Visit note: crop-spraying drone

The customer makes farm sprayers and sells them through dealers' catalogues. They want to add a battery-powered, six-rotor crop-spraying drone for small farms and contractors, whose plots are too steep, wet or small for a tractor. They expect to sell 600 a year. It is a middle-priced product: cost matters, but a crash over a crop costs them more.

What it must do:
- Carry 10 litres (10 kg) of spray, poured in from a can without a funnel.
- Hover for 0.16 h with a full tank, drawing no more than 3.5 kW.
- Lift at least 1.7 times its full weight.
- Weigh no more than 30 kg full, so that two people can move it.
- Travel between a pickup's wheel arches, under a hard cover: 1.1 m by 1.1 m and 550 mm high. Packing it away takes no tools.
- Spray from 1.5 to 4 L/min, in a strip at least 3 m wide, from 1.5 to 3 m above the crop. Changing tips for a different dose is fine. Users own standard flat-fan tips with a 15 mm flange and flats 8 mm apart.
- Stand in 50 mm stubble, and survive a landing at three times its full weight on two feet.

Their users already own battery packs: 44.4 V, 16 Ah, 163 x 224 x 90 mm, 4.3 kg. The drone must take these, changed by hand, and hold them against an 85 N pull.

It works in drifting pesticide, fertiliser and dust. Dealers repair it with hand tools, so propellers and tank must come off easily.

The customer has machining, sheet metal, assembly and a small electronics line. They buy from plastics and rubber moulders, foundries, extruders, composite suppliers, platers and the usual catalogues.

**Design reasoning**

**What 10 litres does to the weight**

I aim at 14.6 kg dry with the pack. Adding up the pieces gives an estimate of about 16.8 kg, so I size everything on 26.8 kg full. That is 263 N, or 44 N per rotor in hover. I set 85 N as each rotor's peak: 6 x 85 / 263 = 1.94 times the weight.

The other cases are a landing, 3 x 263 / 2 = 394 N on one foot, and the 85 N pull on the pack, about 2 g.

**Big discs that still fit a pickup**

Fixed arms are simplest. With 65 mm between discs, a rigid hexagon 1.1 m wide allows only 323 mm propellers. They have a quarter of the area of 635 mm ones and need about twice the induced power, which halves the flight. So the motors stand on a 700 mm radius with 635 mm propellers, 2,035 mm over the discs, and the arms fold.

Folding them down would leave the side pods less than 50 mm above the ground, in the stubble. They fold level instead, about vertical pins. With the blades swung back, the craft is about 0.88 m square.

The front and rear arms stand 23 degrees off the fore-and-aft axis, not 30. Radial arms would put their sockets 90 mm from the centreline, half over the opening above the battery socket; now they lie at 147 mm.

**Arms and fold**

The tubes are roll-wrapped carbon, 30 x 27 mm inside the fold and 27 x 24 mm outside. Aluminium tube of the same size is about as stiff but adds 430 g (378 cm3 at 2.7 against 1.55 g/cm3). At full thrust the side arm's root sees 85 x 534 x 15 / 13,670 = 50 MPa. With a rigid hinge and socket, the motor rises about 2.3 mm in hover.

Each fold has a 6 mm shoulder pin beside the tube and a fluted union nut, M33 x 1.5. Turned by hand at 3 N m, it pulls the butt faces together with about 700 N. That keeps the whole face closed only to about 4 N m, while hover puts 44 x 0.298 = 13 N m there. Beyond that the lower edge eases and the nut carries the pull, at most 25.3 N m / 15.5 mm = 1.6 kN. The nut's thinnest ring then sees 1,630 / 186 + 25,300 / 1,554 = 25 MPa, where 6061 lasts at about 95. It is strong enough, but softer than a solid tube. As the joint works in every flight, a hand-tight nut could creep back against the drag of its O-ring and let the arm fold in the air, so before release it must get a catch that fingers can undo. Its form has still to be worked out. Once shaking has freed the thread, the pull turns the nut back with up to 1,600 x 1.5 / 6.28 = 380 N mm. The catch must withstand that, hold the nut at whatever angle it comes tight, and clear the 15 mm that it backs off; then it must be tried by shaking.

**A frame of two thin plates**

One thick plate would bend under the arms' 47 N m. Two 2.5 mm plates, 38 mm apart, turn that moment into 1.2 kN along each. Split aluminium sockets, spacers and leg webs tie them together. G10 is about twice as stiff as phenolic laminate. Carbon sheet is stiffer still, and remains the upgrade if the frame rings too low.

**Rotor torque**

The motors drive directly, without gears. At 160 rpm/V they give 0.06 N m per ampere.

| | Needed | Available |
|---|---|---|
| Hover, 4,000 rpm | 20 A, 1.2 N m | 22 A, 1.3 N m |
| Full thrust, 5,600 rpm | 38 A, 2.3 N m | 40 A, 2.4 N m |

At 5,600 rpm the back voltage is 35 V, below the pack's 44.4 V. Two 698 bearings carry each shaft. The blades are moulded in PA6-GF30 and pivot between two aluminium plates. Each pulls about 2 kN at full speed: 38 MPa on its 8 mm bush.

**Tank and pack under the frame**

A pack inside the canopy would mean opening the shell every ten minutes, beside the electronics. A pack behind the tank would shift the balance as the tank empties. So the tank is a saddle, and the pack slides into it from behind. An over-centre latch holds it: the pads press 4 mm below the pivot, so a rearward pull shuts it harder.

The tank's floor falls to one outlet, but for a level strip over the pump, and two baffles are moulded through it. Rotational moulding in HDPE suits this hollow shape at 600 a year. Its inserts scatter, so the tray has 5 x 7 mm slots.

**Spraying without a boom**

A boom would have to fold too. Two nozzles under the side motors stand 1,400 mm apart. A bought diaphragm pump gives 5 L/min and 3.5 bar. A pair of 110-06 tips covers 2.7 to 4.3 L/min, and a pair of 110-03 covers 1.4 to 2.4. These two would miss what lies between 2.4 and 2.7, so a third pair, 110-04, comes in the box: 4/3 of the 110-03's flow is 1.9 to 3.2 L/min.

**Legs for stubble**

The struts are 38.1 x 6.35 mm bars in 7075, leaning out 30 degrees. The feet curl back inward, which brings the ground's push nearer to the root. With the push at the pad's outer edge, the strut's last upper hole sees 394 N x 149 mm / 196 mm3 = 300 MPa, against about 500 at yield. The 6061 bracket sees about 150 MPa at its outer bolt. Each leg's bolts pass through both plates, so both share its moment.

**How the pieces are made**

- Canopy, belly and pods are injection moulded in ASA. Thermoforming needs cheaper tools, but can't form the screw bosses. Walls are 1.8 mm, and the arm openings split at the parting line.
- Sockets, clamps, brackets and feet have constant sections: extruded, sawn and drilled.
- Round motor and nozzle parts are turned; motor mounts and hubs are milled.
- Plates are routed; tray and latch are laser-cut and bent.

Tubes, bearings, stators, magnets, pump, flow meter, fittings and flight electronics are bought.

**Leads and hoses through the fold**

Two power leads and a signal lead run inside every arm, with a 6 mm hose in the side arms. The fold's 18 mm bore passes an XT60 plug, 17.7 mm across its corners. Two loose turns in the inner tube give the length that folding draws out. Each speed controller is potted under its motor mount, which cools it.

**Assembly and service**

Board and lower sockets go on the lower plate. Each arm is built and wired on the bench, then clamped in. Upper plate, belly, legs and the fitted-out tank follow, then electronics, canopy, propellers and pack. A propeller comes off whole with two screws, the tank with four once its hoses and lead are parted. Pulling the battery plug isolates the craft; there is no stop button.

**Check against the brief**

- 10 litres: to be tested. I estimate 10.1 litres below the filler's lip, and a slightly thicker wall would use that up.
- Filling: to be tested. The basket's mouth is 75 mm across, but the nose overhangs about a third of the neck, so one must pour from the front.
- Hover: 80 % of 710 Wh at 3.5 kW gives 0.162 h. To be tested, as is the power.
- Lift: 1.94 by calculation; to be tested on a thrust stand.
- Mass: met at about 26.8 kg. My own dry goal is missed by 15 %, and many countries ask more of operators above 25 kg. Whether 1.8 kg must come off for that is a question for the customer.
- Packed size: met, about 0.88 x 0.88 m and 481 mm high, without tools.
- Flow: three pairs of tips span 1.4 to 4.3 L/min without a gap, but the top isn't shown. At 4 L/min the tips need 2.2 bar and the check valves up to 0.7, which leaves 0.6 of the pump's 3.5 bar; the hoses' loss and the pump's curve must be worked out.
- Arms locked in flight: missed. The model still lacks the catch on the fold's nut.
- Strip width: to be tested, because downwash bends the fans.
- Standard tips: met, with a 15.2 mm seat for the flange and an 8.2 mm slot for the flats.
- Stubble: met, 65 mm under the flow meter, which is the first thing a stump between the skids would hit.
- Hard landing: met at strut and bracket; the plates round the leg bolts are to be tested.
- Pack: size and hand change met, with 164 mm between the latch screws' heads for its 163 and 94.3 mm for its 90; the 85 N hold is to be tested, and the customer must confirm that it has an AS150U plug.
- Spray and dust: to be tested. Wet carbon attacks bare aluminium, so the tubes have a glass veil and sealed ends. Hubs, legs and the nozzles' adapters, bodies and caps are still bare aluminium, which fertiliser pits; they must be anodised.
- Dealer repair: met for propellers and tank; a potted speed controller can't easily be repaired, so motor, mount and controller must be sold as one spare.
- Cost: not costed; the pieces must be priced at 600 a year before release.

Two more weak spots remain. I estimate the frame's twisting mode at only 12.5 Hz, to be measured before the control gains are set. Full thrust on all six rotors draws about 220 A for seconds through a 200 A fuse. If that blows, the craft falls. With the pack down to 40 V the draw is 220 x 44.4 / 40 = 244 A, 1.22 times the fuse's rating, which bolted fuses commonly bear for a minute or more. It also tops the pack's own 15 x 16 = 240 A, so the controllers must cap the total draw. This fuse's curve, and the current at which the pack's protection board trips, must be checked before release.

design.py (build123d, millimetres) builds the pieces and their assembly, and ends with product, the parts list, where each made piece names the folder of its shop programs. Its other words: bodies: what moves as one, the first standing still; joins: how the copies of a body hold; joints: a tree, each at 0 in the pose drawn; stops: copies that meet at the end of a range; cables: drawn only; order: each copy with the way it comes from, and how far; show: about six seconds of the product at work; carries: the load of its use; yearly: how many are made in a year; spec: the ratings, loads, sizes and flows of such a product; drives: what moves each axis; tools: tool points with their payload; balances: it walks, flies, swims or balances. Part 1 of 4:

FILE: design.py
"""Six-rotor crop sprayer, 10 litres. z up, floor at z = 0, the nose toward -y."""
import functools
import math

from build123d import *


# ---- layout
MOTOR_R = 700  # the six motors stand on a regular hexagon
ARM_Z = 385  # height of the arms' axes
SWEEP = 23  # front and rear arms, off the fore-and-aft axis
SIDE_ARM, CORNER_ARM = 504, 476  # from where an arm leaves the shell to its motor
SIDE_REACH, CORNER_REACH = 298, 245  # from the fold's butt face to the motor
PROP_ANGLES = (90, 165, 17, 95, 153, 22)  # from +x; the first rotor is the right one and turns anticlockwise

# ---- shells, heights from the arms' axes
SHELL_WALL, SEAM, SEAL_T = 1.8, 1, 1.5
RIM = ((36, -232, 18), (84, -212, 0), (182, -148, 0), (189, -30, 0))  # a quarter of the widest line; the tail is like the nose
CANOPY_LEAN = (6, 8, 12, 14, 14)  # of each facet, from the nose to the side
BELLY_LEAN = (34, 38, 33, 10, 10)
BELLY_DEPTH = 29
KEEL_W, KEEL_L, KEEL_DEPTH = 208, 336, 39  # the step under the belly
HOOD_R, HOOD_HOLE, HOOD_LEAN = 26, 35, 3.5  # the mould's halves shut on each other in the hoods' leaning ends
CORNER_R, WELL_R = 1, 0.25  # in the mouldings' hollow corners, and at the floors of their screw wells
# y, crown, half width and height of the plateau's edge, the same of the shoulder's crease, height at the side
DOME = ((-240, 45, 33, 43, 58, 40, 10), (-200, 59, 42, 55, 72, 48, 20), (-160, 71, 50, 66, 86, 53, 25), (-120, 80, 56, 74, 99, 56, 27),
        (-80, 87, 60, 81, 108, 58, 27), (-40, 93, 63, 89, 112, 58, 27), (0, 96, 65, 93, 113, 57, 27), (40, 95, 65, 92, 111, 55, 27),
        (80, 90, 62, 86, 106, 52, 27), (120, 81, 57, 76, 98, 48, 27), (160, 69, 50, 64, 86, 45, 25), (200, 55, 42, 51, 72, 41, 20), (240, 39, 33, 37, 58, 34, 10))
DOME_HALF, DOME_BLEND, RIDGE = 200, 12, (4, 2.4)  # the ridge is the bevelled step along each shoulder: width and height
SHELL_SCREWS = (*((x, y) for x in (-113, 113) for y in (-130, 130)), (-120, 50), (120, 50))
BOSS_D, BOSS_BORE, SEAL_WASHER_T = 10, 6.6, 0.5

# ---- centre frame, all of it
PLATE_T, PLATE_GAP = 2.5, 38
PLATE_Z = PLATE_GAP / 2 + PLATE_T  # the plates' outer faces
PLATE_PLAN = ((100, -164), (131, -152), (173, -134), (168, -24))  # a quarter
OPENING = (230, 92)
UPPER_WINDOWS = (*(((x, -124), (48, 60)) for x in (38, -38)), ((0, 154), (180, 60)),  # on both sides of the mast; open to the tail, over the main socket and the lamp
                 *(((x, y), (40, 52)) for x in (92, -92) for y in (86, -86)))  # inboard of the legs
LOWER_WINDOWS = (((0, 0), (220, 66)), ((0, 102), (150, 44)), ((-36, -104), (64, 46)), *(((x, -76), (32, 48)) for x in (92, -92)))
TAIL_R = 3  # where the upper plate's tail window opens
SOCKET_L, SOCKET_W, SOCKET_AT, SOCKET_SCREWS, CLAMP_GAP = 28, 44, -44, (10, 18.5), 0.8
SOCKET_BOLTS, SOCKET_WALL, SOCKET_FLUTES = ((0, SOCKET_SCREWS[1]), (0, -SOCKET_SCREWS[1])), 2.5, (5, 15)
INNER_SPACERS = (54, 64)
SPACER_D, SPACER_PILOT, BUSH_D, BUSH_H, STANDOFF_H = 7, (5, 2), 6, 6, 8
SPACER_WASHER = (9, 0.8)  # ISO 7093; it spans the pilot's hole, which is nearly as wide as the screw's head
PLATFORM, PLATFORM_T = (122, 142), 2.5
MAST_Y, MAST_H, MAST_TAP = -120, 35, 11  # the compass stands in the nose, 165 mm from the battery's leads
BOARD, BOARD_T, BOARD_HOLES = (88, 104), 1.6, (24, 46)
OUTLET_PITCH, OUTLET_X, SMALL_OUTLET_X, MAIN_PADS = 30, 30, 10, (9, 42)
SMALL_OUTLET_Y, XT30_PITCH, XT60_PITCH, LEAD_BORE, PHASE_BORE = -40.5, 5, 7.2, 4.6, 2.6
MAIN_SOCKET_Y, MAIN_BODY, MAIN_HOLES_X, LAMP_AT, LAMP_D = 148, (30, 15), 21, (48, 146), 14
MAIN_HOLES = ((MAIN_HOLES_X, MAIN_SOCKET_Y), (-MAIN_HOLES_X, MAIN_SOCKET_Y))
LEAD_HOLE, HOSE_HOLES, GLAND_HOLE = (0, -150), ((86, -135), (-86, -135)), 10

# ---- arms and folds; x outward from the butt face
INNER_D, OUTER_D, TUBE_WALL, TUBE_START, TUBE_END = 30, 27, 1.5, -62, -17
CARBON_DENSITY = 1.55  # g/cm3
BOND = 0.1  # on the diameter
LEAD_IN, LEAD_IN_ANGLE = 1.5, 20  # the outer tube's end passes the greased drag ring
ROOT_BORE, TIP_BORE, FOLD_THREAD, FOLD_PITCH, FOLD_FLANGE = 20, 18, 33, 1.5, 31  # an XT60 plug passes both bores
ROOT_D, ROOT_BODY, ROOT_NOSE, SPIGOT, FLANGE_L, TIP_END = 34, 29, 14, 27, 7.5, 37
THREAD_RELIEF, BORE_CHAMFER = 3, 1
FOLD_PIN, FOLD_PIN_D, FOLD_PIN_L, FOLD_PIN_HEAD, EYE_R = (-22, 15.5), 6, 16, 10, 5.5  # ISO 7379 shoulder screw
LUG_H, LUG_Y, TONGUE_T, HEAD_D, FRICTION_T, DISC_H, DISC_SEAT = 24, 22.5, 11.2, 43, 0.5, 0.7, 12.5
SLOT_W, SLOT_END, LUG_HOLE, HEAD_HOLE = TONGUE_T + 2 * FRICTION_T, -ROOT_BODY - 0.2, FOLD_PIN_D + 0.03, FOLD_PIN_HEAD + 0.1
EYE_HOLE = FOLD_PIN_D + 0.2  # the play lets the butt faces close before the pin bears
SLEEVE_D, SLEEVE_FROM, SLEEVE_TO, SLEEVE_TRAVEL, FLUTES, FLUTE_D, FLUTE_DEPTH = 38, -12.5, 13, 15, 16, 5, 0.7
SLEEVE_LIP, SLEEVE_PILOT, SLEEVE_RELIEF = OUTER_D + 0.3, FOLD_FLANGE + 0.15, (-2, 1.5)
DRAG_CORD, DRAG_X, DRAG_GROOVE = 1.5, 10.3, (OUTER_D + 2.4, 2)  # an O-ring in the lip drags on the tube, so that the sleeve can't run back
ROOT_SCREW_X, TIP_SCREW_X = -42, SLEEVE_TO + SLEEVE_TRAVEL + 7 / 2  # the sleeve backs off as far as these screws' washers

# ---- pod and mount, about the motor's axis and the tube's; x outward
POD_WALL, POD_TOP, POD_CREASE, POD_BOTTOM = 1.8, 15, -3, -22
POD_PLAN = ((44, 16), (27, 33), (-14, 33), (-48, 26))
POD_FLOOR = ((29, 8), (20, 20), (-12, 20), (-42, 15))
POD_SCREWS, POD_ROOT_R = ((-9, 26.5), (-9, -26.5)), 0.8
LENS_W, LENS_X, LENS_T = 15, (32.5, 38.5), 1.7
LENS_STUB_D, LENS_STUB_TOP = 2.2, -6  # the lens is gated on this stub, inside the pod
MOUNT_Z, MOUNT_TOP, MOTOR_PILOT, MOTOR_PILOT_H, MOUNT_PIN = 14, 18, 22, 1.5, (3, 6)
WELL_Z, WELL_GAP, POTTING_Z = 8.5, 0.9, 8.8  # the controller is potted in a well under the mount
SADDLE_X, SADDLE_L, SADDLE_W, SADDLE_SCREWS, EAR_T, SADDLE_TAP = -29, 24, 44, (6, 18), 5, 11
ESC_PLAN, ESC_R = ((39.5, 14), (25, 28.5), (-1.5, 28.5), (-1.5, 20), (-14.5, 20)), 2.6
ESC_SCREWS, PAD, PAD_X, PAD_T = ((2, 15.5), (2, -15.5)), (39, 40), 5, 1
LAND_D, LAND_H = 6, 0.8  # the controller is screwed down on these, which squeezes its pad by a fifth
PHASES, ESC_LEADS, SIGNAL_X = ((28, -7), (28, 0), (28, 7)), (-10.5, 4.6), -11
CANS, CAN_BASE, CAN_H = ((-7.6, -13.2), (-7.6, 13.2), (12.5, -21), (12.5, 21)), 10.6, 16.5  # the controller's capacitors

# ---- motor and hub, heights from the tube's axis
MOTOR_D, RING_BORE, RING_STEP, RING_Z, BELL_Z, BELL_TOP = 74, 70, 72, 22, 43, 51
BASE_D, BASE_T, MOTOR_PCD = 66, 3, 30
STATOR_D, STATOR_BORE, STATOR_Z, STATOR_H, SLOTS, POLES, AIR_GAP = 62, 24, 25, 18, 24, 28, 0.4
SHAFT_TAP, SHAFT_D, PILOT_D, PILOT_H, BEARING_D, BEARING_W, BEARING_Z = 12, 8, 11, 4, 19, 6, (21.5, 37)
PRELOAD_GAP, SHAFT_RECESS, SHAFT_WASHER_T = 0.8, 0.8, 2  # the upper bearing floats on a wave spring, and the shaft ends short of the lower one's face
VENTS, VENT_D, VENT_R = 6, 9, 22  # the two vents under the hub make room for the pivot screws' tips
HUB_T, HUB_R, HUB_PAD, HUB_SCREW_Y, TOP_PLATE_T, WASHER_T = 8, 17, (19, 32, 6, 2.5), 10, 3.42, 0.5
HUB_SCREWS = ((0, HUB_SCREW_Y), (0, -HUB_SCREW_Y))

# ---- blade, from its pivot: x, y of leading and trailing edge, z of both, thickness, height of the edges' lands
# The sections' middles rise from the pivot, so that the blade's own pull balances its lift and doesn't bend the neck.
BLADE = ((9, 10.5, -10.5, 0, 0, 6.5, 6.5), (17, 11.2, -11.7, 0.5, -0.1, 6.4, 6.1), (26, 12.6, -17.5, 2.8, -2.8, 6.2, 4.2), (36, 15, -28, 5.7, -7.9, 5.5, 1.6),
         (47, 17.5, -36, 7.5, -11, 4.8, 0.9), (60, 18, -38, 8.2, -11.5, 4.3, 0.8), (78, 18, -37, 8.2, -9.3, 4.1, 0.8), (102, 17, -34, 8, -5.5, 3.9, 0.8),
         (132, 15.5, -30, 8, -2, 3.6, 0.8), (165, 14, -27, 8.3, 0.8, 3.3, 0.8), (198, 12.5, -24, 9, 3.5, 2.9, 0.8), (228, 11, -21, 9.7, 5.5, 2.6, 0.8),
         (252, 10, -19, 10.3, 7, 2.4, 0.8), (269, 9.5, -17.5, 10.5, 7.8, 2.2, 0.8), (280, 9, -17, 10.2, 7.5, 2.2, 0.9), (286, 5, -17, 8.5, 5.5, 2.5, 1.2),
         (291, -3, -16.5, 3.5, 1, 2.8, 1.7), (296, -9, -15, -4, -5, 2.8, 2.1))
ROOT_NECK, ROOT_R, ROOT_H = BLADE[0][0], BLADE[0][1], BLADE[0][5]
PIVOT_R, BLADE_DRAFT = 21, 1.5
PIVOTS = ((PIVOT_R, 0), (-PIVOT_R, 0))
PIVOT_D, WAVE_GAP = 8, 0.6
PIVOT_HOLE, PIVOT_L = PIVOT_D + 0.2, ROOT_H + 2 * WASHER_T + WAVE_GAP
BLADE_Z = BELL_TOP + HUB_T + WASHER_T + ROOT_H / 2

# ---- nozzle, heights from the tube's axis
ADAPTER_D, ADAPTER_END, STALK_D, STALK_BORE, STALK_TOP, STALK_END = 17, -62, 11, 8, -44, -144.5
HOLDER_PLAN, HOLDER_TOP, HOLDER_END = ((11, 9, 8), (-17, 14.8, 4), (-35, 14.8, 2)), -7, -33
HOSE_WAY, HOSE_BEND, HOSE_FLOOR = 7, 18, -18.5  # the 6 mm hose runs unbroken through the pod and the stalk
CLOCK_SCREWS_Z, CLOCK_HOLE = (-28, -56, -136.5), 2.6  # their tips enter the holder and the stalk, and so set the fan across the track
NOZZLE_D, NOZZLE_NECK, NOZZLE_TOP, NOZZLE_END, NOZZLE_FLANGE, BARB_Z = 31, 15, -133, -170, 40, -148
TIP_FLANGE, TIP_BODY, TIP_FLATS, CAP_SCREWS, CAP_SCREW_Z = 15, 12.5, 8, ((0, 11.5), (0, -11.5)), -175.5  # a standard flat fan tip

# ---- tank, in the product's frame: it holds 10 litres below the filler's lip
TANK_WALL, TANK_TOP, TANK_DRAFT, TANK_EDGE = 2.2, 316, 1.5, 8
TANK_FRONT, TANK_REAR, TANK_HALF, HOPPER_HALF = -190, 166, 105, 114
WING_HALF, WING_Y = 156, 122
TANK_FLOOR = ((46, 177), (104, 189), (162, 218))  # x and z, from the middle out
BAY_HALF, BAY_FRONT, BAY_Z = 87, -92, 244
SPOUT_R, SPOUT_Y, SPOUT_Z, SPOUT_TILT, SPOUT_FLOOR = 55, -238, 284, 17, 207
SUMP_Y, SUMP_Z, SUMP_HALF, OUTLET_HOLE = 24, 108, 22, 18
HOPPER_FALLS = ((0, -1, 44), (1, 0, 20), (-1, 0, 20), (0, 1, 20))  # the floor falls to the outlet from the front, the sides and the rear
BAFFLES, BAFFLE = ((46, -15), (-46, -15)), (60, 12)  # two walls are moulded right through, against surge
OUTLET_L, OUTLET_BORE, OUTLET_TAP, G_QUARTER, G_PITCH = 14, 11.8, 12, 13.16, 1.337
CAP_CORE, GASKET_HOLE, PLUG_HOLE, CAP_VENT = 90.8, 80, 3, 4
NECK_D, NECK_H, NECK_HOLE, NECK_PITCH, CAP_D, CAP_H = 94, 21.5, 84, 3, 100, 26
CAP_DISH, CAP_RIBS, CAP_RIB_D = 3, 12, 3
POST_D, POST_COLLAR, POST_SPIGOT, POST_TAP = 9, (15, 2), 8, 14
EAR_Z, EAR_HOLE, CHANNEL_W, EAR_WASHER = 303, 10, 26, (20, 1.2)  # each ear roofs a channel in the tank's side, and lies on a washer
INSERTS = {3: (4.6, 5.7), 4: (6.3, 8.1)}  # diameter and length for each thread
TRAY_PADS, TRAY_LIFT = tuple((x, y) for x in (-60, 60) for y in (-66, 40, 146)), 2
INSERT_HEAD, TRAY_SLOT, TRAY_WASHER = (8.5, 0.5), (5, 7), (9, 0.8)  # the inserts' spacing scatters by 1.8 across the tank and 2.7 along it
PUMP_HOLE, PUMP_WASHER = 5.6, (12, 1.6)  # the foot's holes take up 1.5 of the same scatter
BATTERY, BATTERY_Y = (163, 224, 90), 26
PUMP_SCREWS, PUMP_Z, PORT_Y, PORT_Z, SUCTION_Z = ((33, -160), (-33, -160), (33, -108), (-33, -108)), 144, -180, 131, SUMP_Z - 30
TEE_AT, COUPLER_X, COUPLER_Z, BLANKING = (47, -135, 324), -34, TANK_TOP + 6, ((119, 296), (128, 296))

# ---- battery tray and latch, heights from the tray's underside
TRAY_T, TRAY_BEND, TRAY_HALF, TRAY_FRONT, TRAY_REAR, GUIDE_H = 1.21, 1.6, 84.2, -84, 168, 15
TRAY_WINDOWS, TRAY_WINDOW = (-33, 45, 123), (100, 66)
EDGE_BREAK = 0.25  # the tray's rim is brushed, as hand and pack slide along it
STOP_Y, STOP_HALF, STOP_H, CUSHION = -89.8, 62, 22, (120, 14, 5)  # the latch squeezes the sponge on the front stop by a quarter
RAMP_HALF, RAMP_L, RAMP_FALL = 80, 11, 25
GLIDE_X, GLIDE_W, GLIDE_T = 72, 12, 4  # the strips lift the pack clear of the tray's screws
LATCH_PIVOT, LATCH_EYE, LATCH_T, LATCH_WASHER = (178, 19.5), 6.5, 1.52, 0.8
LATCH_BAR, LATCH_LIP, LATCH_PAD, LATCH_PAD_X = (7.5, 26.5), 8, (30, 12, 4), 60  # the pads press 4 mm under the pivot, 6 degrees past centre

# ---- legs
LEG_TOP, LEG_TURN, LEG_LEAN = (160, -105), 35, 30  # the strut's outer face at the lower plate; its heading from -y; its lean
STRUT_W, STRUT_T, STRUT_FROM, STRUT_L, TOP_LAP, FOOT_LAP = 38.1, 6.35, 11, 356, 36, 31
TOP_HOLES, FOOT_HOLES = ((15, 10), (15, -10), (29, 0)), ((8, 10), (8, -10), (22, 0))  # from each end, and across
BRACKET_L, BRACKET_T, KNEE_T, LEG_BOLTS = 56, 6, 11, (-22, -49)  # the tank hangs from the inner bolt
WEB_BOSS, WEB_T, WEB_TAP, BOLT_HOLE = 10, 2.5, 11, 5.2  # a web between the plates shares the leg's moment out to both
LEG_WASHER = (11, 1.2)  # DIN 6796, pressed flat; it keeps the bolt tight as the laminate settles
FOOT_R, FOOT_T, FOOT_END, SOLE_T = 24, 6, 143, 2
SKID_W, SKID_T, SKID_SCREWS, SKID_END = 26, 4, (148.5, 157.5), 163.5


def sin(a):
    return math.sin(math.radians(a))


def cos(a):
    return math.cos(math.radians(a))


def tan(a):
    return math.tan(math.radians(a))


def round_about(r, n, start=0):
    """n places on a circle."""
    return [(r * cos(start + 360 * k / n), r * sin(start + 360 * k / n)) for k in range(n)]


def corners(x, y):
    return [(x, y), (-x, y), (-x, -y), (x, -y)]


def both_sides(half):
    """A closed outline from its half at y > 0."""
    return [*half, *[(x, -y, *rest) for x, y, *rest in reversed(half)]]


def inset(points, by):
    """The corners of an anticlockwise outline, with its sides moved inward."""
    out = []
    for a, b, c in zip(points[-1:] + points[:-1], points, points[1:] + points[:1]):
        u, v = (Vector(*b) - Vector(*a)).normalized(), (Vector(*c) - Vector(*b)).normalized()
        way = (Vector(-u.Y, u.X) + Vector(-v.Y, v.X)) / (1 + u.dot(v))
        out.append((b[0] + way.X * by, b[1] + way.Y * by))
    return out


def rounded(points, r=0, plane=Plane.XY):
    """A face through corners (u, v) or (u, v, radius); r is the radius of those that name none."""
    edges, ends = [], []
    for a, b, c in zip(points[-1:] + points[:-1], points, points[1:] + points[:1]):
        at, radius = Vector(*b[:2]), b[2] if len(b) > 2 else r
        u, v = (Vector(*a[:2]) - at).normalized(), (Vector(*c[:2]) - at).normalized()
        half = u.get_angle(v) / 2
        ends.append((at + u * (radius / tan(half)), at + (u + v).normalized() * (radius / sin(half) - radius), at + v * (radius / tan(half)), radius))
    for (start, middle, end, radius), following in zip(ends, ends[1:] + ends[:1]):
        if radius:
            edges.append(Edge.make_three_point_arc(start, middle, end))
        if (following[0] - end).length > 1e-5:
            edges.append(Edge.make_line(end, following[0]))
    return plane.location * Face(Wire(edges))


def level(z):
    return Plane.XY.offset(z)


def half_section(profile):
    """The sketch of a round piece, from corners (r, z) or (r, z, radius)."""
    return rounded(list(profile), plane=Plane.XZ)


def spun(profile, at=(0, 0, 0)):
    """A body of revolution about z."""
    return Pos(*at) * Solid.revolve(half_section(profile), 360, Axis.Z)


def pin(d, z0, z1, at=(0, 0), draft=0):
    """A round pin, d across at z0, which narrows toward z1 by its draft."""
    return spun([(0, z0), (d / 2, z0), (d / 2 - abs(z1 - z0) * tan(draft), z1), (0, z1)], (*at, 0))


def faceted(planes):
    """The convex body behind all planes, each given by a point and its outward normal."""
    solid = Solid.make_box(1200, 1200, 1200, Plane((-600, -600, -600)))
    for at, normal in planes:
        solid = solid.split(Plane(at, z_dir=normal), keep=Keep.BOTTOM)
    return solid


def creases(part, hollow, least=40):
    """The edges at which a body's faces turn by more than so many degrees, inward or outward."""
    sides, found = {}, []
    for face in part.faces():
        for edge in face.edges():
            sides.setdefault(edge, []).append(face)
    for edge, faces in sides.items():
        at = edge.position_at(0.5)
        a, b = faces[0].normal_at(at), faces[-1].normal_at(at)
        if a.get_angle(b) > least and part.solid().is_inside(at + (a - b).normalized() * 0.05) == hollow:
            found.append(edge)
    return found


# ---------------------------------------------------------------- where the arms lie
SIDE_ARMS, CORNER_ARMS = (0, 3), (1, 2, 4, 5)
HEADINGS = (0, 90 - SWEEP, 90 + SWEEP, 180, 270 - SWEEP, 270 + SWEEP)
MOTORS = round_about(MOTOR_R, 6)


def arm_length(k):
    return SIDE_ARM if k in SIDE_ARMS else CORNER_ARM


def arm_reach(k):
    return SIDE_REACH if k in SIDE_ARMS else CORNER_REACH


def at_motor(k, z=ARM_Z):
    """Arm k's frame at its motor: x outward along the tube."""
    return Location((*MOTORS[k], z), (0, 0, HEADINGS[k]))


def at_fold(k):
    return at_motor(k) * Pos(-arm_reach(k), 0, 0)


def at_exit(k, z=ARM_Z):
    return at_motor(k, z) * Pos(-arm_length(k), 0, 0)


def at_leg(k):
    """Leg k's frame on the floor, under the top of its strut: x outward. Front right, rear right, rear left, front left."""
    sx, sy = ((1, 1), (1, -1), (-1, -1), (-1, 1))[k]
    return Location((sx * LEG_TOP[0], sy * LEG_TOP[1], 0), (0, 0, math.degrees(math.atan2(-sy * cos(LEG_TURN), sx * sin(LEG_TURN)))))


# ---------------------------------------------------------------- outer bodies
def rim_points():
    right = [*RIM, *[(x, -y, z) for x, y, z in reversed(RIM)]]
    return [Vector(*p) for p in (*right, *[(-x, y, z) for x, y, z in reversed(right)])]


def facets(leans, way, wall):
    """The planes of a shell's sides, leaning in from the rim; way is 1 for the canopy and -1 for the belly."""
    points, planes = rim_points(), []
    for a, b, lean in zip(points[-1:] + points[:-1], points, (*leans, *leans[-2:0:-1]) * 2):
        along = b - a
        out = Vector(along.Y, -along.X, 0).normalized()
        normal = along.cross(Vector(0, 0, 1) - out * (way * tan(lean))).normalized()
        planes.append((a - normal * wall, normal))
    return planes


def under_seam(lift=0.0):
    """All that lies under the shells' parting, which rises at nose and tail."""
    (x0, _, z0), (x1, _, _) = RIM[:2]
    line = [(-400, -200), (400, -200), (400, lift), (x1, lift), (x0, z0 + lift), (-x0, z0 + lift), (-x1, lift), (-400, lift)]
    return Solid.extrude(rounded(line, plane=Plane.XZ.offset(400)), (0, 800, 0))


def dome(wall):
    wires = []
    for y, crown, w1, h1, w2, h2, side in DOME:
        def arc(a, b, sag):
            return Edge.make_three_point_arc(a, ((a[0] + b[0]) / 2, (a[1] + b[1]) / 2 + sag), b)
        p1, p3 = (w1 - 0.4 * wall, h1 - wall), (DOME_HALF, side - 1.05 * wall)
        top, foot = [(w2 + s * RIDGE[0] / 2 - 0.35 * wall, h2 - s * RIDGE[1] / 2 - 1.1 * wall) for s in (-1, 1)]
        right = [arc(p3, foot, -1.5), Edge.make_line(foot, top), arc(top, p1, -0.4 - (h1 - h2) / 16)]
        base = [(-DOME_HALF, p3[1]), (-DOME_HALF, -20), (DOME_HALF, -20), p3]
        section = Face(Wire([*right, arc(p1, (-p1[0], p1[1]), crown - h1), *[e.mirror(Plane.YZ) for e in right[::-1]], *[Edge.make_line(a, b) for a, b in zip(base, base[1:])]]))
        wires.append(Plane.XZ.offset(-y).location * section.outer_wire())
    lofted = Solid.make_loft(wires)
    return lofted.fillet(DOME_BLEND - wall, lofted.faces().sort_by(Axis.Z)[-1].edges().sort_by(SortBy.LENGTH)[-2:])


@functools.cache
def canopy_body(wall=0.0):
    """The canopy as a solid, reaching a little under the seam; with wall, the room in it."""
    hood = (Rot(0, 90, 0) * pin(2 * (HOOD_R - wall), -50, 5)).split(Plane((-wall, 0, 0), z_dir=(cos(HOOD_LEAN), 0, sin(HOOD_LEAN))), keep=Keep.BOTTOM)
    with BuildPart() as body:
        add(faceted([*facets(CANOPY_LEAN, 1, wall), ((0, 0, -10), (0, 0, -1))]))
        add(dome(wall), mode=Mode.INTERSECT)
        add([at_exit(k, 0) * hood for k in range(6)])
        split(bisect_by=level(-SEAM))
        fillet([e for e in creases(body.part, hollow=not wall) if e.bounding_box().max.Z > 0], CORNER_R)
    return body.part


@functools.cache
def belly_body(wall=0.0):
    """The belly as a solid, reaching a little over the seam; with wall, the room in it."""
    hood = faceted([((-wall, 0, 0), (cos(HOOD_LEAN), 0, -sin(HOOD_LEAN))), ((-60, 0, 0), (-1, 0, 0)), ((0, 0, 8), (0, 0, 1)), ((0, 0, wall - BELLY_DEPTH), (0, 0, -1)),
                    *[((0, s * (HOOD_R - wall), 0), (0, s * cos(6), -sin(6))) for s in (1, -1)]])
    step = corners(KEEL_W / 2 - wall, KEEL_L / 2 - wall)
    with BuildPart() as body:
        add(faceted([*facets(BELLY_LEAN, -1, wall), ((0, 0, 24), (0, 0, 1)), ((0, 0, wall - BELLY_DEPTH), (0, 0, -1))]))
        add([at_exit(k, 0) * hood for k in range(6)])
        loft([rounded(step, 20 - wall, level(wall - BELLY_DEPTH)), rounded(inset(step, 2), 18 - wall, level(wall - KEEL_DEPTH))], ruled=True)
        fillet(body.faces().sort_by(Axis.Z)[0].edges(), 4 - wall)
        add(under_seam(SEAM), mode=Mode.INTERSECT)
        fillet([e for e in creases(body.part, hollow=not wall, least=20) if e.bounding_box().min.Z < 0], CORNER_R)
    return body.part


@functools.cache
def pod_body(wall=0.0):
    plan, floor = both_sides(POD_PLAN), both_sides(POD_FLOOR)
    over = 2 if wall else 0
    with BuildPart() as body:
        loft([rounded(inset(plan, wall - over * 0.04), 12 - wall, level(POD_TOP + over)),
              rounded(inset(plan, wall + 0.7), 11.3 - wall, level(POD_CREASE + 0.3 * wall)),
              rounded(inset(floor, 0.5 * wall), 8 - 0.5 * wall, level(POD_BOTTOM + wall))], ruled=True)
        if wall:
            floor_edges, crease_edges, _ = body.edges().filter_by(Plane.XY).group_by(Axis.Z)
            fillet(floor_edges, CORNER_R)
            fillet(crease_edges, 3 * CORNER_R)
    return body.part


def blade_section(x, lead, trail, z_lead, z_trail, thick, land):
    """A cambered section between two drafted lands, for a rotor that turns anticlockwise."""
    def side(way):
        points, back = [], land / 2 * tan(BLADE_DRAFT)
        for u in (0, 0.03, 0.12, 0.3, 0.5, 0.75, 1):
            swell = 2.6 * math.sqrt(u) * (1 - u)
            camber = 0.16 * u * (1 - u) * max(lead - trail - 20, 0)
            points.append(Vector(x, lead - back + (trail - lead + 2 * back) * u, z_lead + (z_trail - z_lead) * u + camber + way * (land + (thick - land) * swell) / 2))
        return points
    upper, lower, front, rear = side(1), side(-1), Vector(x, lead, z_lead), Vector(x, trail, z_trail)
    steps = [0, 0.17, 0.35, 0.55, 0.71, 0.87, 1]
    return Wire([Edge.make_spline(upper, parameters=steps), Edge.make_line(upper[-1], rear), Edge.make_line(rear, lower[-1]),
                 Edge.make_spline(lower, parameters=steps), Edge.make_line(lower[0], front), Edge.make_line(front, upper[0])])


def drafted(plan, z, height, wall):
    """A part of the tank from the mould's parting at z, up or down; plan: corners with their radii, negative where hollow."""
    face = rounded([(*p, abs(r - wall)) for p, (_, _, r) in zip(inset([p[:2] for p in plan], wall), plan)], plane=level(z))
    with BuildPart() as part:
        extrude(face if height > 0 else -face, abs(height), taper=TANK_DRAFT)
    return part.part


def mirrored(half):
    return [*half, *[(-x, *rest) for x, *rest in reversed(half)]]


def over_floor(wall):
    floor = [*[(-x, z) for x, z in reversed(TANK_FLOOR)], *TANK_FLOOR, (TANK_FLOOR[-1][0], 340), (-TANK_FLOOR[-1][0], 340)]
    return Solid.extrude(rounded([(*p, 40 - wall if 0 < k < 5 else 0) for k, p in enumerate(inset(floor, wall))], plane=Plane.XZ.offset(300)), (0, 600, 0))


def over_hopper(wall):
    slopes = [(Vector(x * SUMP_HALF, SUMP_Y + y * SUMP_HALF, SUMP_Z), Vector(x * sin(fall), y * sin(fall), -cos(fall))) for x, y, fall in HOPPER_FALLS]
    with BuildPart() as hopper:
        add(faceted([((0, 0, SUMP_Z + wall), (0, 0, -1)), *[(at - normal * wall, normal) for at, normal in slopes]]))
        fillet([e for e in hopper.edges() if e.bounding_box().min.Z < SUMP_Z + 5], 20 - wall)
    return hopper.part


def posts():
    return [xy(at_leg(k), LEG_BOLTS[1], 0) for k in range(4)]


def channels(wall=0.0):
    """The lower mould's four fingers under the ears."""
    reach = 80
    with BuildPart() as finger:
        add(window(reach + 2 * wall, CHANNEL_W + 2 * wall, CHANNEL_W / 2 - 0.1 + wall, EAR_Z + wall, TANK_FLOOR[0][1], ((reach - CHANNEL_W) / 2, 0), 1))
        fillet(finger.faces().sort_by(Axis.Z)[-1].edges(), 2.5 + wall)
    return [Location((x, y, 0), (0, 0, 0 if x > 0 else 180)) * finger.part for x, y in posts()]


def baffle_slots(wall=0.0):
    """The two slots whose walls are the baffles."""
    return [window(BAFFLE[0] + 2 * wall, BAFFLE[1] + 2 * wall, BAFFLE[1] / 2 - 0.1 + wall, BAY_Z + 1, SUMP_Z, p, 1) for p in BAFFLES]


def ear_holes(wall=0.0):
    """The upper mould's four pins; inside, the wall builds up in their corners."""
    r, low, high, fill = EAR_HOLE / 2 + wall, EAR_Z + wall, TANK_TOP - wall, 0.6 * wall
    profile = [(r + fill, low), (r, low + fill), (r + 0.1, high - fill), (r + 0.1 + fill, high)] if wall else [(r, low), (r + 0.2, high)]
    return [spun([(0, low), *profile, (0, high)], (*p, 0)) for p in posts()]


def lower_rim(part, z):
    """The edges where a tub's floor meets its sides."""
    def upright(face):
        return abs(face.normal_at().Z) < 0.2
    sides = [e for f in part.faces() if upright(f) for e in f.edges()]
    return [e for f in part.faces() if not upright(f) and f.center().Z < z - 1 for e in f.edges() if any(e.is_same(s) for s in sides)]


def on_spout():
    return Location((0, SPOUT_Y, SPOUT_Z), (SPOUT_TILT, 0, 0))


def tank_inserts():
    """Place, outward way along z, bore and depth of each insert's pocket."""
    sets = ((TRAY_PADS, BAY_Z + TRAY_LIFT, 1, 3), (PUMP_SCREWS, TANK_FLOOR[0][1], -1, 4))
    return [((x, y, z), way, INSERTS[d][0], math.ceil(INSERTS[d][1] + 0.5)) for places, z, way, d in sets for x, y in places]


@functools.cache
def tank_body(wall=0.0):
    """The tank as a solid; with wall, the room in it."""
    deck, edge = BAY_Z - wall, TANK_EDGE - wall
    front = [(TANK_HALF, TANK_FRONT, 14), (TANK_HALF, -WING_Y, -8), (WING_HALF, -WING_Y, 14), (WING_HALF, WING_Y, 14)]
    with BuildPart() as tub:
        add(drafted(mirrored(front), deck, -80, wall))
        add(over_floor(wall), mode=Mode.INTERSECT)
        fillet(lower_rim(tub.part, deck), edge)
    with BuildPart() as saddle:
        add(drafted(mirrored([*front, (BAY_HALF, WING_Y, 14), (BAY_HALF, BAY_FRONT, -8)]), deck, TANK_TOP - BAY_Z, wall))
        fillet(saddle.faces().sort_by(Axis.Z)[-1].edges(), edge)
    with BuildPart() as wings:
        add([tub.part, saddle.part])
        add(channels(wall), mode=Mode.SUBTRACT)
        fillet(wings.edges(Select.NEW), 6 - wall)
    with BuildPart() as hopper:
        add(drafted(mirrored([(HOPPER_HALF, BAY_FRONT, 14), (HOPPER_HALF, TANK_REAR, 14)]), deck, SUMP_Z - BAY_Z - 1, wall))
        add(over_hopper(wall), mode=Mode.INTERSECT)
        fillet(lower_rim(hopper.part, deck), edge)
        fillet(hopper.faces().sort_by(Axis.Z)[-1].edges(), edge)
    with BuildPart() as spout:
        plan = mirrored([(SPOUT_R, SPOUT_Y - SPOUT_R, SPOUT_R - 0.5), (SPOUT_R, TANK_FRONT + 30, 14)])
        add([drafted(plan, deck, height, wall) for height in (70, -60)])
        add(faceted([((0, SPOUT_Y, SPOUT_Z - wall / cos(SPOUT_TILT)), (0, -sin(SPOUT_TILT), cos(SPOUT_TILT))),
                     ((0, SPOUT_Y, SPOUT_FLOOR + wall), (0, -sin(6), -cos(6)))]), mode=Mode.INTERSECT)
        fillet([e for f in spout.faces() if abs(f.normal_at().Z) > 0.9 for e in f.edges()], 6 - wall)
    with BuildPart() as body:
        add(wings.part)
        add(hopper.part)
        fillet([e for e in body.edges(Select.NEW) if e.bounding_box().min.Z < TANK_FLOOR[2][1]], 4 + wall)
        add(spout.part)
        add(baffle_slots(wall), mode=Mode.SUBTRACT)
        fillet(body.edges(Select.NEW), 6 - wall)
        add(ear_holes(wall), mode=Mode.SUBTRACT)
    return body.part


# ---------------------------------------------------------------- made pieces: shells
def bore(d, a, b):
    """A round hole or pin from point a to point b."""
    return Solid.make_cylinder(d / 2, (Vector(b) - Vector(a)).length, Plane(a, z_dir=Vector(b) - Vector(a)))


def blind(d, depth, at, way):
    """A drilled hole with its 118 degree point."""
    return Plane(at, z_dir=way).location * spun([(0, 0), (d / 2, 0), (d / 2, depth), (0, depth + d / 2 / tan(59))])


def window(w, h, r, z0, z1, at=(0, 0), draft=0):
    """A rounded opening, w by h at z0, which widens toward z1 by its draft."""
    more = abs(z1 - z0) * tan(draft)
    return Pos(*at, 0) * Solid.make_loft([rounded(corners(w / 2 + m, h / 2 + m), r + m, level(z)).outer_wire() for z, m in ((z0, 0), (z1, more))], ruled=True)


def arm_notches():
    return [at_exit(k, 0) * bore(HOOD_HOLE, (-12, 0, 0), (8, 0, 0)) for k in range(6)]


def room_round(room, bosses, radius=CORNER_R, under=math.inf):
    """A shell's room less its bosses, whose roots are rounded up to a height."""
    with BuildPart() as left:
        add(room)
        add(bosses, mode=Mode.SUBTRACT)
        fillet([e for e in left.edges(Select.NEW) if e.center().Z < under], radius)
    return left.part


def canopy_bosses():
    return [pin(BOSS_D, PLATE_Z, 70, p, -0.6) for p in SHELL_SCREWS]


def canopy_holes():
    return [spun([(0, PLATE_Z - 1), (1.7, PLATE_Z - 1), (1.7, PLATE_Z + SHELL_WALL), (BOSS_BORE / 2, PLATE_Z + SHELL_WALL, WELL_R), (BOSS_BORE / 2 + 0.7, 80), (0, 80)], (*p, 0)) for p in SHELL_SCREWS]


@functools.cache
def canopy_room():
    return room_round(canopy_body(SHELL_WALL), canopy_bosses())


def make_canopy():
    with BuildPart() as canopy:
        add(canopy_body())
        add(under_seam(SEAM / 2), mode=Mode.SUBTRACT)
        add(canopy_room(), mode=Mode.SUBTRACT)
        add(canopy_holes(), mode=Mode.SUBTRACT)
        add(arm_notches(), mode=Mode.SUBTRACT)
    return canopy.part


def belly_holes():
    """All that the cavity's steel forms: screw wells, and the ways of legs, leads, hoses, plug and lamp"""
    floor, keel = SHELL_WALL - BELLY_DEPTH + 0.5, SHELL_WALL - KEEL_DEPTH + 0.5
    return [*[spun([(0, 1 - PLATE_Z), (1.7, 1 - PLATE_Z), (1.7, -PLATE_Z - SHELL_WALL), (BOSS_BORE / 2, -PLATE_Z - SHELL_WALL, WELL_R), (BOSS_BORE / 2 + 0.15, -32), (0, -32)], (*p, 0)) for p in SHELL_SCREWS],
            *[at_leg(k) * window(BRACKET_L - 1, STRUT_W + 1.5, 1, floor, -31, (-BRACKET_L / 2 - 1.5, 0), 2) for k in range(4)],
            *[pin(GLAND_HOLE, keel, -41, p, -1) for p in (LEAD_HOLE, *HOSE_HOLES)],
            window(MAIN_BODY[0] + 3, MAIN_BODY[1] + 3, 5, keel, -41, (0, MAIN_SOCKET_Y), 2), pin(LAMP_D + 2, keel, -41, LAMP_AT, -2)]


@functools.cache
def belly_room():
    return room_round(belly_body(SHELL_WALL), [pin(BOSS_D, -PLATE_Z, -BELLY_DEPTH, p, -1) for p in SHELL_SCREWS])


def make_belly():
    with BuildPart() as belly:
        add(belly_body())
        add(under_seam(-SEAM / 2), mode=Mode.INTERSECT)
        add(belly_room(), mode=Mode.SUBTRACT)
        add(belly_holes(), mode=Mode.SUBTRACT)
        add(arm_notches(), mode=Mode.SUBTRACT)
    return belly.part


def pod_slope():
    """The plane of the pod's outer slope: z outward, x down the slope."""
    top, low = Vector(POD_PLAN[0][0] - 0.7, 0, POD_CREASE), Vector(POD_FLOOR[0][0], 0, POD_BOTTOM)
    down = (low - top).normalized()
    return Plane(top, x_dir=down, z_dir=(-down.Z, 0, down.X))


def lens_window(less=0.0):
    return window(LENS_X[1] - LENS_X[0] - less, LENS_W - less, 2 - less / 2, -4, -24, (sum(LENS_X) / 2, 0), 1)


def pod_bosses():
    def foot(z, more):
        return rounded([(-4.8 - more, -4.8 - more, 4.7 + more), (4.8 + more, -4.8 - more, 4.7 + more), (4.8 + more, 12), (-4.8 - more, 12)], plane=level(z)).outer_wire()
    boss = Solid.make_loft([foot(WELL_Z, 0), foot(POD_BOTTOM, 0.4)], ruled=True)
    return [Location((x, y, 0), (0, 0, 0 if y > 0 else 180)) * boss for x, y in POD_SCREWS]


def pod_holes():
    wells = [spun([(0, WELL_Z + 1), (1.7, WELL_Z + 1), (1.7, WELL_Z - 2.5), (3.1, WELL_Z - 2.5, WELL_R), (3.45, -24), (0, -24)], (*p, 0)) for p in POD_SCREWS]
    return [*wells, pin(ADAPTER_D + 0.8, POD_BOTTOM + POD_WALL + 0.5, POD_BOTTOM - 1, draft=-1)]  # passes the nozzle's holder, or drains the pod


def pod_notch():
    r = OUTER_D / 2 + 0.3
    return Solid.extrude(rounded([(-r, -r, r - 0.3), (r, -r, r - 0.3), (r + 0.6, 18), (-r - 0.6, 18)], plane=Plane.YZ.offset(-52)), (13, 0, 0))


@functools.cache
def pod_room():
    return room_round(pod_body(POD_WALL), pod_bosses(), POD_ROOT_R, WELL_Z - 1)  # the mount lies on the bosses, close to the wall


def make_pod():
    with BuildPart() as pod:
        add(pod_body())
        add(pod_room(), mode=Mode.SUBTRACT)
        add([*pod_holes(), lens_window(), pod_notch()], mode=Mode.SUBTRACT)
    return pod.part


def lens_layer(a, b):
    """What lies between two depths under the pod's slope."""
    slope = pod_slope()
    return faceted([(slope.origin - slope.z_dir * a, slope.z_dir), (slope.origin - slope.z_dir * b, -slope.z_dir)])


def lens_stub(top=LENS_STUB_TOP):
    return pin(LENS_STUB_D, top - 20, top, (sum(LENS_X) / 2, 0), 1) & lens_layer(LENS_T / 2, 60)


def make_lens():
    back = (lens_window(0.1) & lens_layer(0, LENS_T)).faces().sort_by(Axis(pod_slope().origin, pod_slope().z_dir))[0]
    with BuildPart() as lens:
        extrude(back, 2 * LENS_T, dir=(0, 0, -1))
        add(lens_layer(0, 2 * LENS_T), mode=Mode.INTERSECT)
        add(lens_stub())
    return lens.part


# ---------------------------------------------------------------- made pieces: centre frame
def xy(place, x, y):
    p = (place * Pos(x, y, 0)).position
    return p.X, p.Y


def on_sockets(places):
    return [xy(at_exit(k), SOCKET_AT + x, y) for k in range(6) for x, y in places]


def leg_bolts():
    return [xy(at_leg(k), x, 0) for x in LEG_BOLTS for k in range(4)]


def web_screws():
    return [xy(at_leg(k), sum(LEG_BOLTS) / 2, 0) for k in range(4)]


def plate_outline():
    right = [*PLATE_PLAN, *[(x, -y) for x, y in reversed(PLATE_PLAN)]]
    return rounded(mirrored(right), 6)


def spacers():
    return [*corners(*INNER_SPACERS), *SHELL_SCREWS]


def make_lower_plate():
    with BuildPart() as plate:
        with BuildSketch():
            add(plate_outline())
            with Locations(*on_sockets(corners(*SOCKET_SCREWS)), *corners(*BOARD_HOLES), *MAIN_HOLES):
                Circle(3.4 / 2, mode=Mode.SUBTRACT)
            with Locations(*spacers()):
                Circle(SPACER_PILOT[0] / 2, mode=Mode.SUBTRACT)
            with Locations(*leg_bolts()):
                Circle(BOLT_HOLE / 2, mode=Mode.SUBTRACT)
            with Locations(*HOSE_HOLES, LEAD_HOLE, LAMP_AT):
                Circle((LAMP_D + 0.5) / 2, mode=Mode.SUBTRACT)
            with Locations((0, MAIN_SOCKET_Y)):
                RectangleRounded(MAIN_BODY[0] + 1, MAIN_BODY[1] + 1, 4, mode=Mode.SUBTRACT)
            for at, size in LOWER_WINDOWS:
                with Locations(at):
                    RectangleRounded(*size, 15, mode=Mode.SUBTRACT)
        extrude(amount=PLATE_T)
    return plate.part


def make_upper_plate():
    with BuildPart() as plate:
        with BuildSketch():
            add(plate_outline())
            with Locations(*on_sockets([*corners(*SOCKET_SCREWS), (0, 0)]), *spacers(), *web_screws(), (0, MAST_Y)):
                Circle(3.4 / 2, mode=Mode.SUBTRACT)
            with Locations(*on_sockets(SOCKET_BOLTS)):  # round the heads of the clamps' bolts
                Circle(6.6 / 2, mode=Mode.SUBTRACT)
            RectangleRounded(*OPENING, 30, mode=Mode.SUBTRACT)
            for at, size in UPPER_WINDOWS:
                with Locations(at):
                    RectangleRounded(*size, 10, mode=Mode.SUBTRACT)
            fillet(vertices().group_by(Axis.Y)[-1].sort_by(Axis.X)[1:-1], TAIL_R)
            with Locations(*leg_bolts()):
                Circle(BOLT_HOLE / 2, mode=Mode.SUBTRACT)
        extrude(amount=PLATE_T)
    return plate.part


def socket_section():
    """A strap round the tube, between two pillars for the screws."""
    near, far = SOCKET_FLUTES
    with BuildSketch() as flutes:
        with Locations(*[(s * (near + far) / 2, PLATE_GAP / 2) for s in (1, -1)]):
            Rectangle(far - near, PLATE_GAP)
        Circle(INNER_D / 2 + SOCKET_WALL, mode=Mode.SUBTRACT)
        fillet([v for v in flutes.vertices() if v.Y < PLATE_GAP / 2], 1)
    with BuildSketch() as section:
        with Locations((0, (PLATE_GAP + CLAMP_GAP) / 4)):
            RectangleRounded(SOCKET_W, (PLATE_GAP - CLAMP_GAP) / 2, 1)
        Circle(INNER_D / 2, mode=Mode.SUBTRACT)
        add(flutes.sketch, mode=Mode.SUBTRACT)
    return section.sketch


def socket_half(bolt_hole):
    with BuildPart() as half:
        extrude(Plane.YZ * socket_section(), SOCKET_L / 2, both=True)
        for places, d in ((corners(*SOCKET_SCREWS), 3), (SOCKET_BOLTS, bolt_hole)):
            with Locations(*[(*p, PLATE_GAP / 2) for p in places]):
                Hole(d / 2)
    return half.part


def make_socket_base():
    return socket_half(3)


def make_socket_cap():
    with BuildPart() as cap:
        add(socket_half(3.4))
        with Locations((0, 0, PLATE_GAP / 2)):
            Hole(3 / 2)
    return cap.part


def spacer_profile():
    """The pilot that stands in the lower plate, and the barrel's top."""
    r, pilot, end = SPACER_D / 2, SPACER_PILOT[0] / 2 - 0.05, -SPACER_PILOT[1]
    return [(pilot - 0.3, end), (pilot, end + 0.3), (pilot, 0), (r, 0)], [(r - 0.3, PLATE_GAP), (r, PLATE_GAP - 0.3)]


def make_spacer():
    low, high = spacer_profile()
    with BuildPart() as spacer:
        revolve(half_section([(0, low[0][1]), *low, *high[::-1], (0, PLATE_GAP)]))
        add([blind(3, 13, (0, 0, low[0][1]), (0, 0, 1)), blind(3, 13, (0, 0, PLATE_GAP), (0, 0, -1))], mode=Mode.SUBTRACT)
    return spacer.part

def make_platform():
    with BuildPart() as platform:
        with BuildSketch():
            RectangleRounded(*PLATFORM, 7)
            with Locations(*corners(*INNER_SPACERS)):
                Circle(3.4 / 2, mode=Mode.SUBTRACT)
            with Locations((48, 0), (-48, 0)):  # the leads come up here
                RectangleRounded(16, 64, 7, mode=Mode.SUBTRACT)
            with Locations((0, 46)):
                RectangleRounded(70, 28, 7, mode=Mode.SUBTRACT)
        extrude(amount=PLATFORM_T)
    return platform.part


def mast_profile():
    return [(4.7, 0), (5, 0.3), (5, MAST_H - 8), (11, MAST_H - 2), (11, MAST_H)]


def make_mast():
    with BuildPart() as mast:
        revolve(half_section([(0, 0), *mast_profile(), (0, MAST_H)]))
        add(blind(3, MAST_TAP, (0, 0, 0), (0, 0, 1)), mode=Mode.SUBTRACT)
    return mast.part


def make_distribution_board():
    with BuildPart() as board:
        with BuildSketch():
            RectangleRounded(*BOARD, 3)
            with Locations(*corners(*BOARD_HOLES)):
                Circle(3.2 / 2, mode=Mode.SUBTRACT)
            with Locations(MAIN_PADS, (-MAIN_PADS[0], MAIN_PADS[1])):
                Circle(LEAD_BORE / 2, mode=Mode.SUBTRACT)
            with GridLocations(2 * OUTLET_X, OUTLET_PITCH, 2, 3), GridLocations(0, XT60_PITCH, 1, 2):
                Circle(2.7 / 2, mode=Mode.SUBTRACT)
            with Locations((SMALL_OUTLET_X, SMALL_OUTLET_Y), (-SMALL_OUTLET_X, SMALL_OUTLET_Y)), GridLocations(XT30_PITCH, 0, 2, 1):
                Circle(1.8 / 2, mode=Mode.SUBTRACT)
        extrude(amount=BOARD_T)
    return board.part


def esc_outline(more=0.0):
    plan = both_sides(ESC_PLAN)
    return rounded([(*p, ESC_R - more if corner in (ESC_PLAN[3], plan[-4]) else ESC_R + more) for p, corner in zip(inset(plan, -more), plan)])


def make_speed_controller():
    with BuildPart() as board:
        with BuildSketch():
            add(esc_outline())
            with Locations(*ESC_SCREWS):
                Circle(2.7 / 2, mode=Mode.SUBTRACT)
            with Locations(*PHASES):
                Circle(PHASE_BORE / 2, mode=Mode.SUBTRACT)
        extrude(amount=BOARD_T)
    return board.part


def make_thermal_pad():
    with BuildPart() as pad:
        with BuildSketch():
            with Locations((PAD_X, 0)):
                RectangleRounded(*PAD, 3)
            with Locations(*ESC_SCREWS):
                Circle((LAND_D + 0.4) / 2, mode=Mode.SUBTRACT)
        extrude(amount=PAD_T)
    return pad.part


# ---------------------------------------------------------------- made pieces: arms
def root_section():
    """The hinge root across its lugs."""
    with BuildSketch() as section:
        Circle(ROOT_D / 2)
        with Locations((LUG_Y / 2, 0)):
            RectangleRounded(LUG_Y, LUG_H, 2)
        fillet([v for v in section.vertices() if abs(abs(v.Y) - LUG_H / 2) < 0.01 and v.X < LUG_Y - 3], 6)
    return section.sketch


def root_profile():
    """The spigot and the threaded nose, each from its end inward."""
    spigot, end, thread, core, relief = (INNER_D - 2 * TUBE_WALL - BOND) / 2, -ROOT_BODY - SPIGOT, FOLD_THREAD / 2, FOLD_FLANGE / 2, THREAD_RELIEF - ROOT_NOSE
    return ([(end, spigot - 0.8), (end + 0.8, spigot), (-ROOT_BODY, spigot)],
            [(0, core), (core - thread, thread), (relief, thread), (relief, core), (-ROOT_NOSE, core)])


def lead_way(d, x0, x1):
    """A hinge half's bore, with both mouths chamfered for the leads."""
    r, c = d / 2, BORE_CHAMFER
    return rounded([(x0, 0), (x0, r + c), (x0 + c, r), (x1 - c, r), (x1, r + c), (x1, 0)])


def make_hinge_root():
    with BuildPart() as root:
        extrude(Plane.YZ.offset(-ROOT_BODY) * root_section(), ROOT_BODY - ROOT_NOSE)
        for profile in root_profile():
            revolve(rounded([(profile[0][0], 0), *profile, (profile[-1][0], 0)]), Axis.X)
        revolve(lead_way(ROOT_BORE, -ROOT_BODY - SPIGOT, 0), Axis.X, mode=Mode.SUBTRACT)
        with Locations((SLOT_END, 0, 0)):  # the tongue's slot is open behind, so that no stop loads the hinge
            Box(40, 30, SLOT_W, align=(Align.MIN, Align.MIN, Align.CENTER), mode=Mode.SUBTRACT)
        with Locations((*FOLD_PIN, LUG_H / 2)):  # the pin's head runs in the upper lug, and presses the tongue onto the lower one
            CounterBoreHole(LUG_HOLE / 2, HEAD_HOLE / 2, LUG_H / 2)
        add(pin(DISC_SEAT, -ROOT_D / 2, -LUG_H / 2, FOLD_PIN), mode=Mode.SUBTRACT)
        with Locations(Location((ROOT_SCREW_X, 0, 0), (90, 0, 0))):
            Hole(3 / 2)
    return root.part


def tongue_outline():
    """The tongue from above, with its round eye."""
    (x, y), back = FOLD_PIN, FOLD_FLANGE / 2 + 0.1
    with BuildSketch() as outline:
        with Locations(FOLD_PIN):
            Circle(EYE_R)
        Polygon((x, y - EYE_R), (0, y - EYE_R), (0, back), (x, back), align=None)
        fillet(outline.vertices().sort_by_distance((x + EYE_R, back))[0], 3.5)
    return outline.sketch


def tip_profile():
    """The hinge tip as turned, from the spigot's end to the tongue's. The sleeve's lip bears on the flange."""
    spigot, r = (OUTER_D - 2 * TUBE_WALL - BOND) / 2, FOLD_FLANGE / 2
    return [(TIP_END, spigot - 0.5), (TIP_END - 0.5, spigot), (FLANGE_L, spigot), (FLANGE_L, r - 0.3), (FLANGE_L - 0.3, r), (-ROOT_NOSE, r),
            (-ROOT_NOSE - HEAD_D / 2 + r, HEAD_D / 2), (FOLD_PIN[0] - EYE_R - 0.5, HEAD_D / 2)]


def make_hinge_tip():
    profile = tip_profile()
    with BuildPart() as tip:
        extrude(tongue_outline(), TONGUE_T / 2, both=True)
        Box(60, 50, 50, align=(Align.MIN, Align.CENTER, Align.CENTER))
        revolve(rounded([(profile[0][0], 0), *profile, (profile[-1][0], 0)]), Axis.X, mode=Mode.INTERSECT)
        revolve(lead_way(TIP_BORE, 0, TIP_END), Axis.X, mode=Mode.SUBTRACT)
        with Locations(FOLD_PIN):
            Hole(EYE_HOLE / 2)
        with Locations(Location((TIP_SCREW_X, 0, 0), (90, 0, 0))):
            Hole(3 / 2)
    return tip.part


def sleeve_section():
    with BuildSketch() as section:
        Circle(SLEEVE_D / 2)
        with PolarLocations(SLEEVE_D / 2 + FLUTE_D / 2 - FLUTE_DEPTH, FLUTES):
            Circle(FLUTE_D / 2, mode=Mode.SUBTRACT)
    return section.sketch


def sleeve_profile():
    """The chamfers of both ends, and the inside from the mouth: thread, relief, the flange's pilot, and the lip with its groove."""
    r, thread, pilot, lip, groove = SLEEVE_D / 2 + 1, FOLD_THREAD / 2, SLEEVE_PILOT / 2, SLEEVE_LIP / 2, DRAG_GROOVE[0] / 2
    (a, b), (c, d) = SLEEVE_RELIEF, (DRAG_X - DRAG_GROOVE[1] / 2, DRAG_X + DRAG_GROOVE[1] / 2)
    return ([(SLEEVE_FROM, r - 1.9), (SLEEVE_FROM + 1.9, r)], [(SLEEVE_TO, r - 4), (SLEEVE_TO - 4, r)],
            [(SLEEVE_FROM, thread), (a, thread), (a, thread + 0.1), (b, thread + 0.1), (b, pilot), (FLANGE_L, pilot), (FLANGE_L, lip), (c, lip), (c, groove), (d, groove), (d, lip), (SLEEVE_TO, lip)])


def make_lock_sleeve():
    """A union nut: it screws onto the root, and draws the tip's butt face against it with 700 N at 3 N m."""
    mouth, back, inside = sleeve_profile()
    with BuildPart() as sleeve:
        extrude(Plane.YZ * sleeve_section(), 20, both=True)
        revolve(rounded([*inside, *back, *mouth[::-1]]), Axis.X, mode=Mode.INTERSECT)
    return sleeve.part


def mount_outline():
    return rounded(inset(both_sides(POD_PLAN), POD_WALL + 0.4), 12 - POD_WALL - 0.4)


def saddle_outline():
    return Pos(SADDLE_X, 0) * rounded(corners(SADDLE_L / 2, SADDLE_W / 2), 3)


def wall_outline():
    """What stands as high as the well's wall: the wall, blended into the saddle."""
    front, rear, wide = SADDLE_X + SADDLE_L / 2, SADDLE_X - SADDLE_L / 2, SADDLE_W / 2
    with BuildSketch() as outline:
        add(mount_outline())
        add(rounded(both_sides([(50, 40), (front, 40), (front, wide, 3.5), (rear, wide, 3)])), mode=Mode.INTERSECT)
    return outline.sketch


def tube_seat():
    return Plane.YZ.offset(TUBE_END + 0.5) * Face(Wire.make_circle(OUTER_D / 2))


def saddle_screws():
    return [(SADDLE_X + x, y) for x, y in corners(*SADDLE_SCREWS)]


def motor_screws():
    return round_about(MOTOR_PCD / 2, 4, 45)


def make_motor_mount():
    with BuildPart() as mount:
        extrude(Pos(0, 0, MOUNT_Z) * mount_outline(), MOUNT_TOP - MOUNT_Z)
        extrude(Pos(0, 0, WELL_Z) * wall_outline(), MOUNT_Z - WELL_Z)
        extrude(Pos(0, 0, WELL_Z) * esc_outline(WELL_GAP), MOUNT_Z - WELL_Z, mode=Mode.SUBTRACT)
        extrude(Pos(0, 0, CLAMP_GAP / 2) * saddle_outline(), WELL_Z - CLAMP_GAP / 2)
        with BuildSketch(level(MOUNT_Z)):
            with Locations(*ESC_SCREWS):
                Circle(LAND_D / 2)
        extrude(amount=-LAND_H)
        extrude(tube_seat(), -2 * SADDLE_L, mode=Mode.SUBTRACT)
        add([blind(3, SADDLE_TAP, (*p, CLAMP_GAP / 2), (0, 0, 1)) for p in saddle_screws()], mode=Mode.SUBTRACT)
        with Locations(*[Location((*p, MOUNT_Z), (180, 0, 0)) for p in motor_screws()]):
            CounterSinkHole(4.5 / 2, 9 / 2, counter_sink_angle=90)
        for places, d in ((POD_SCREWS, 3), (ESC_SCREWS, 2.5), (PHASES, 5), ([(SADDLE_X, 0)], MOUNT_PIN[0] - 0.03)):
            with Locations(*[(*p, MOUNT_TOP) for p in places]):
                Hole(d / 2)
        with Locations((0, 0, MOUNT_TOP)):  # the motor's pilot
            Hole(MOTOR_PILOT / 2, MOTOR_PILOT_H + 0.2)
    return mount.part


def clamp_section():
    with BuildSketch() as section:
        Circle(OUTER_D / 2 + 2)
        with Locations((0, -(CLAMP_GAP / 2 + EAR_T) / 2)):
            RectangleRounded(SADDLE_W, EAR_T - CLAMP_GAP / 2, 0.8)
        split(bisect_by=Plane.XZ.offset(CLAMP_GAP / 2))
        Circle(OUTER_D / 2, mode=Mode.SUBTRACT)
    return section.sketch


def make_mount_clamp():
    with BuildPart() as clamp:
        extrude(Plane.YZ * clamp_section(), SADDLE_L / 2, both=True)
        with Locations(*[(x, y, 0) for x, y in corners(*SADDLE_SCREWS)]):
            Hole(3.4 / 2)
    return clamp.part


def holder_outline():
    return rounded(both_sides(HOLDER_PLAN))


HOLDER_BOTTOM = POD_BOTTOM + POD_WALL + 0.5


def hose_slot():
    return Pos(-HOSE_BEND / 2, 0) * rounded(corners((HOSE_BEND + HOSE_WAY) / 2, HOSE_WAY / 2), HOSE_WAY / 2 - 0.1)


def clock_hole(z, d):
    """From the side away from the aircraft, as far as the nozzle's axis."""
    return bore(d, (0, 0, z), (NOZZLE_D / 2, 0, z))


def make_nozzle_holder():
    """The side arms' clamp. It reaches out under the motor, and leads the hose down through the adapter's spigot"""
    with BuildPart() as holder:
        extrude(Pos(0, 0, -EAR_T) * saddle_outline(), EAR_T - CLAMP_GAP / 2)
        extrude(Pos(0, 0, HOLDER_BOTTOM) * holder_outline(), -EAR_T - HOLDER_BOTTOM)
        with Locations((SADDLE_X + SADDLE_L / 2, 0, HOLDER_TOP)):
            Box(SADDLE_W, SADDLE_W, EAR_T, align=(Align.MIN, Align.CENTER, Align.MIN), mode=Mode.SUBTRACT)
        add([pin(ADAPTER_D, POD_BOTTOM, HOLDER_BOTTOM), pin(STALK_D, HOLDER_END, POD_BOTTOM)])
        extrude(tube_seat(), -2 * SADDLE_L, mode=Mode.SUBTRACT)
        extrude(Pos(0, 0, HOSE_FLOOR) * hose_slot(), -HOSE_FLOOR, mode=Mode.SUBTRACT)
        with Locations(*saddle_screws()):
            Hole(3.4 / 2)
        Hole(HOSE_WAY / 2)
        add(clock_hole(CLOCK_SCREWS_Z[0], CLOCK_HOLE), mode=Mode.SUBTRACT)
    return holder.part


# ---------------------------------------------------------------- made pieces: motor and propeller
STATOR_TOP = STATOR_Z + STATOR_H
SEAT_D, FLOAT_D = BEARING_D - 0.01, BEARING_D + 0.02  # 698 bearings: the lower one is pressed and takes the thrust, the upper one slides
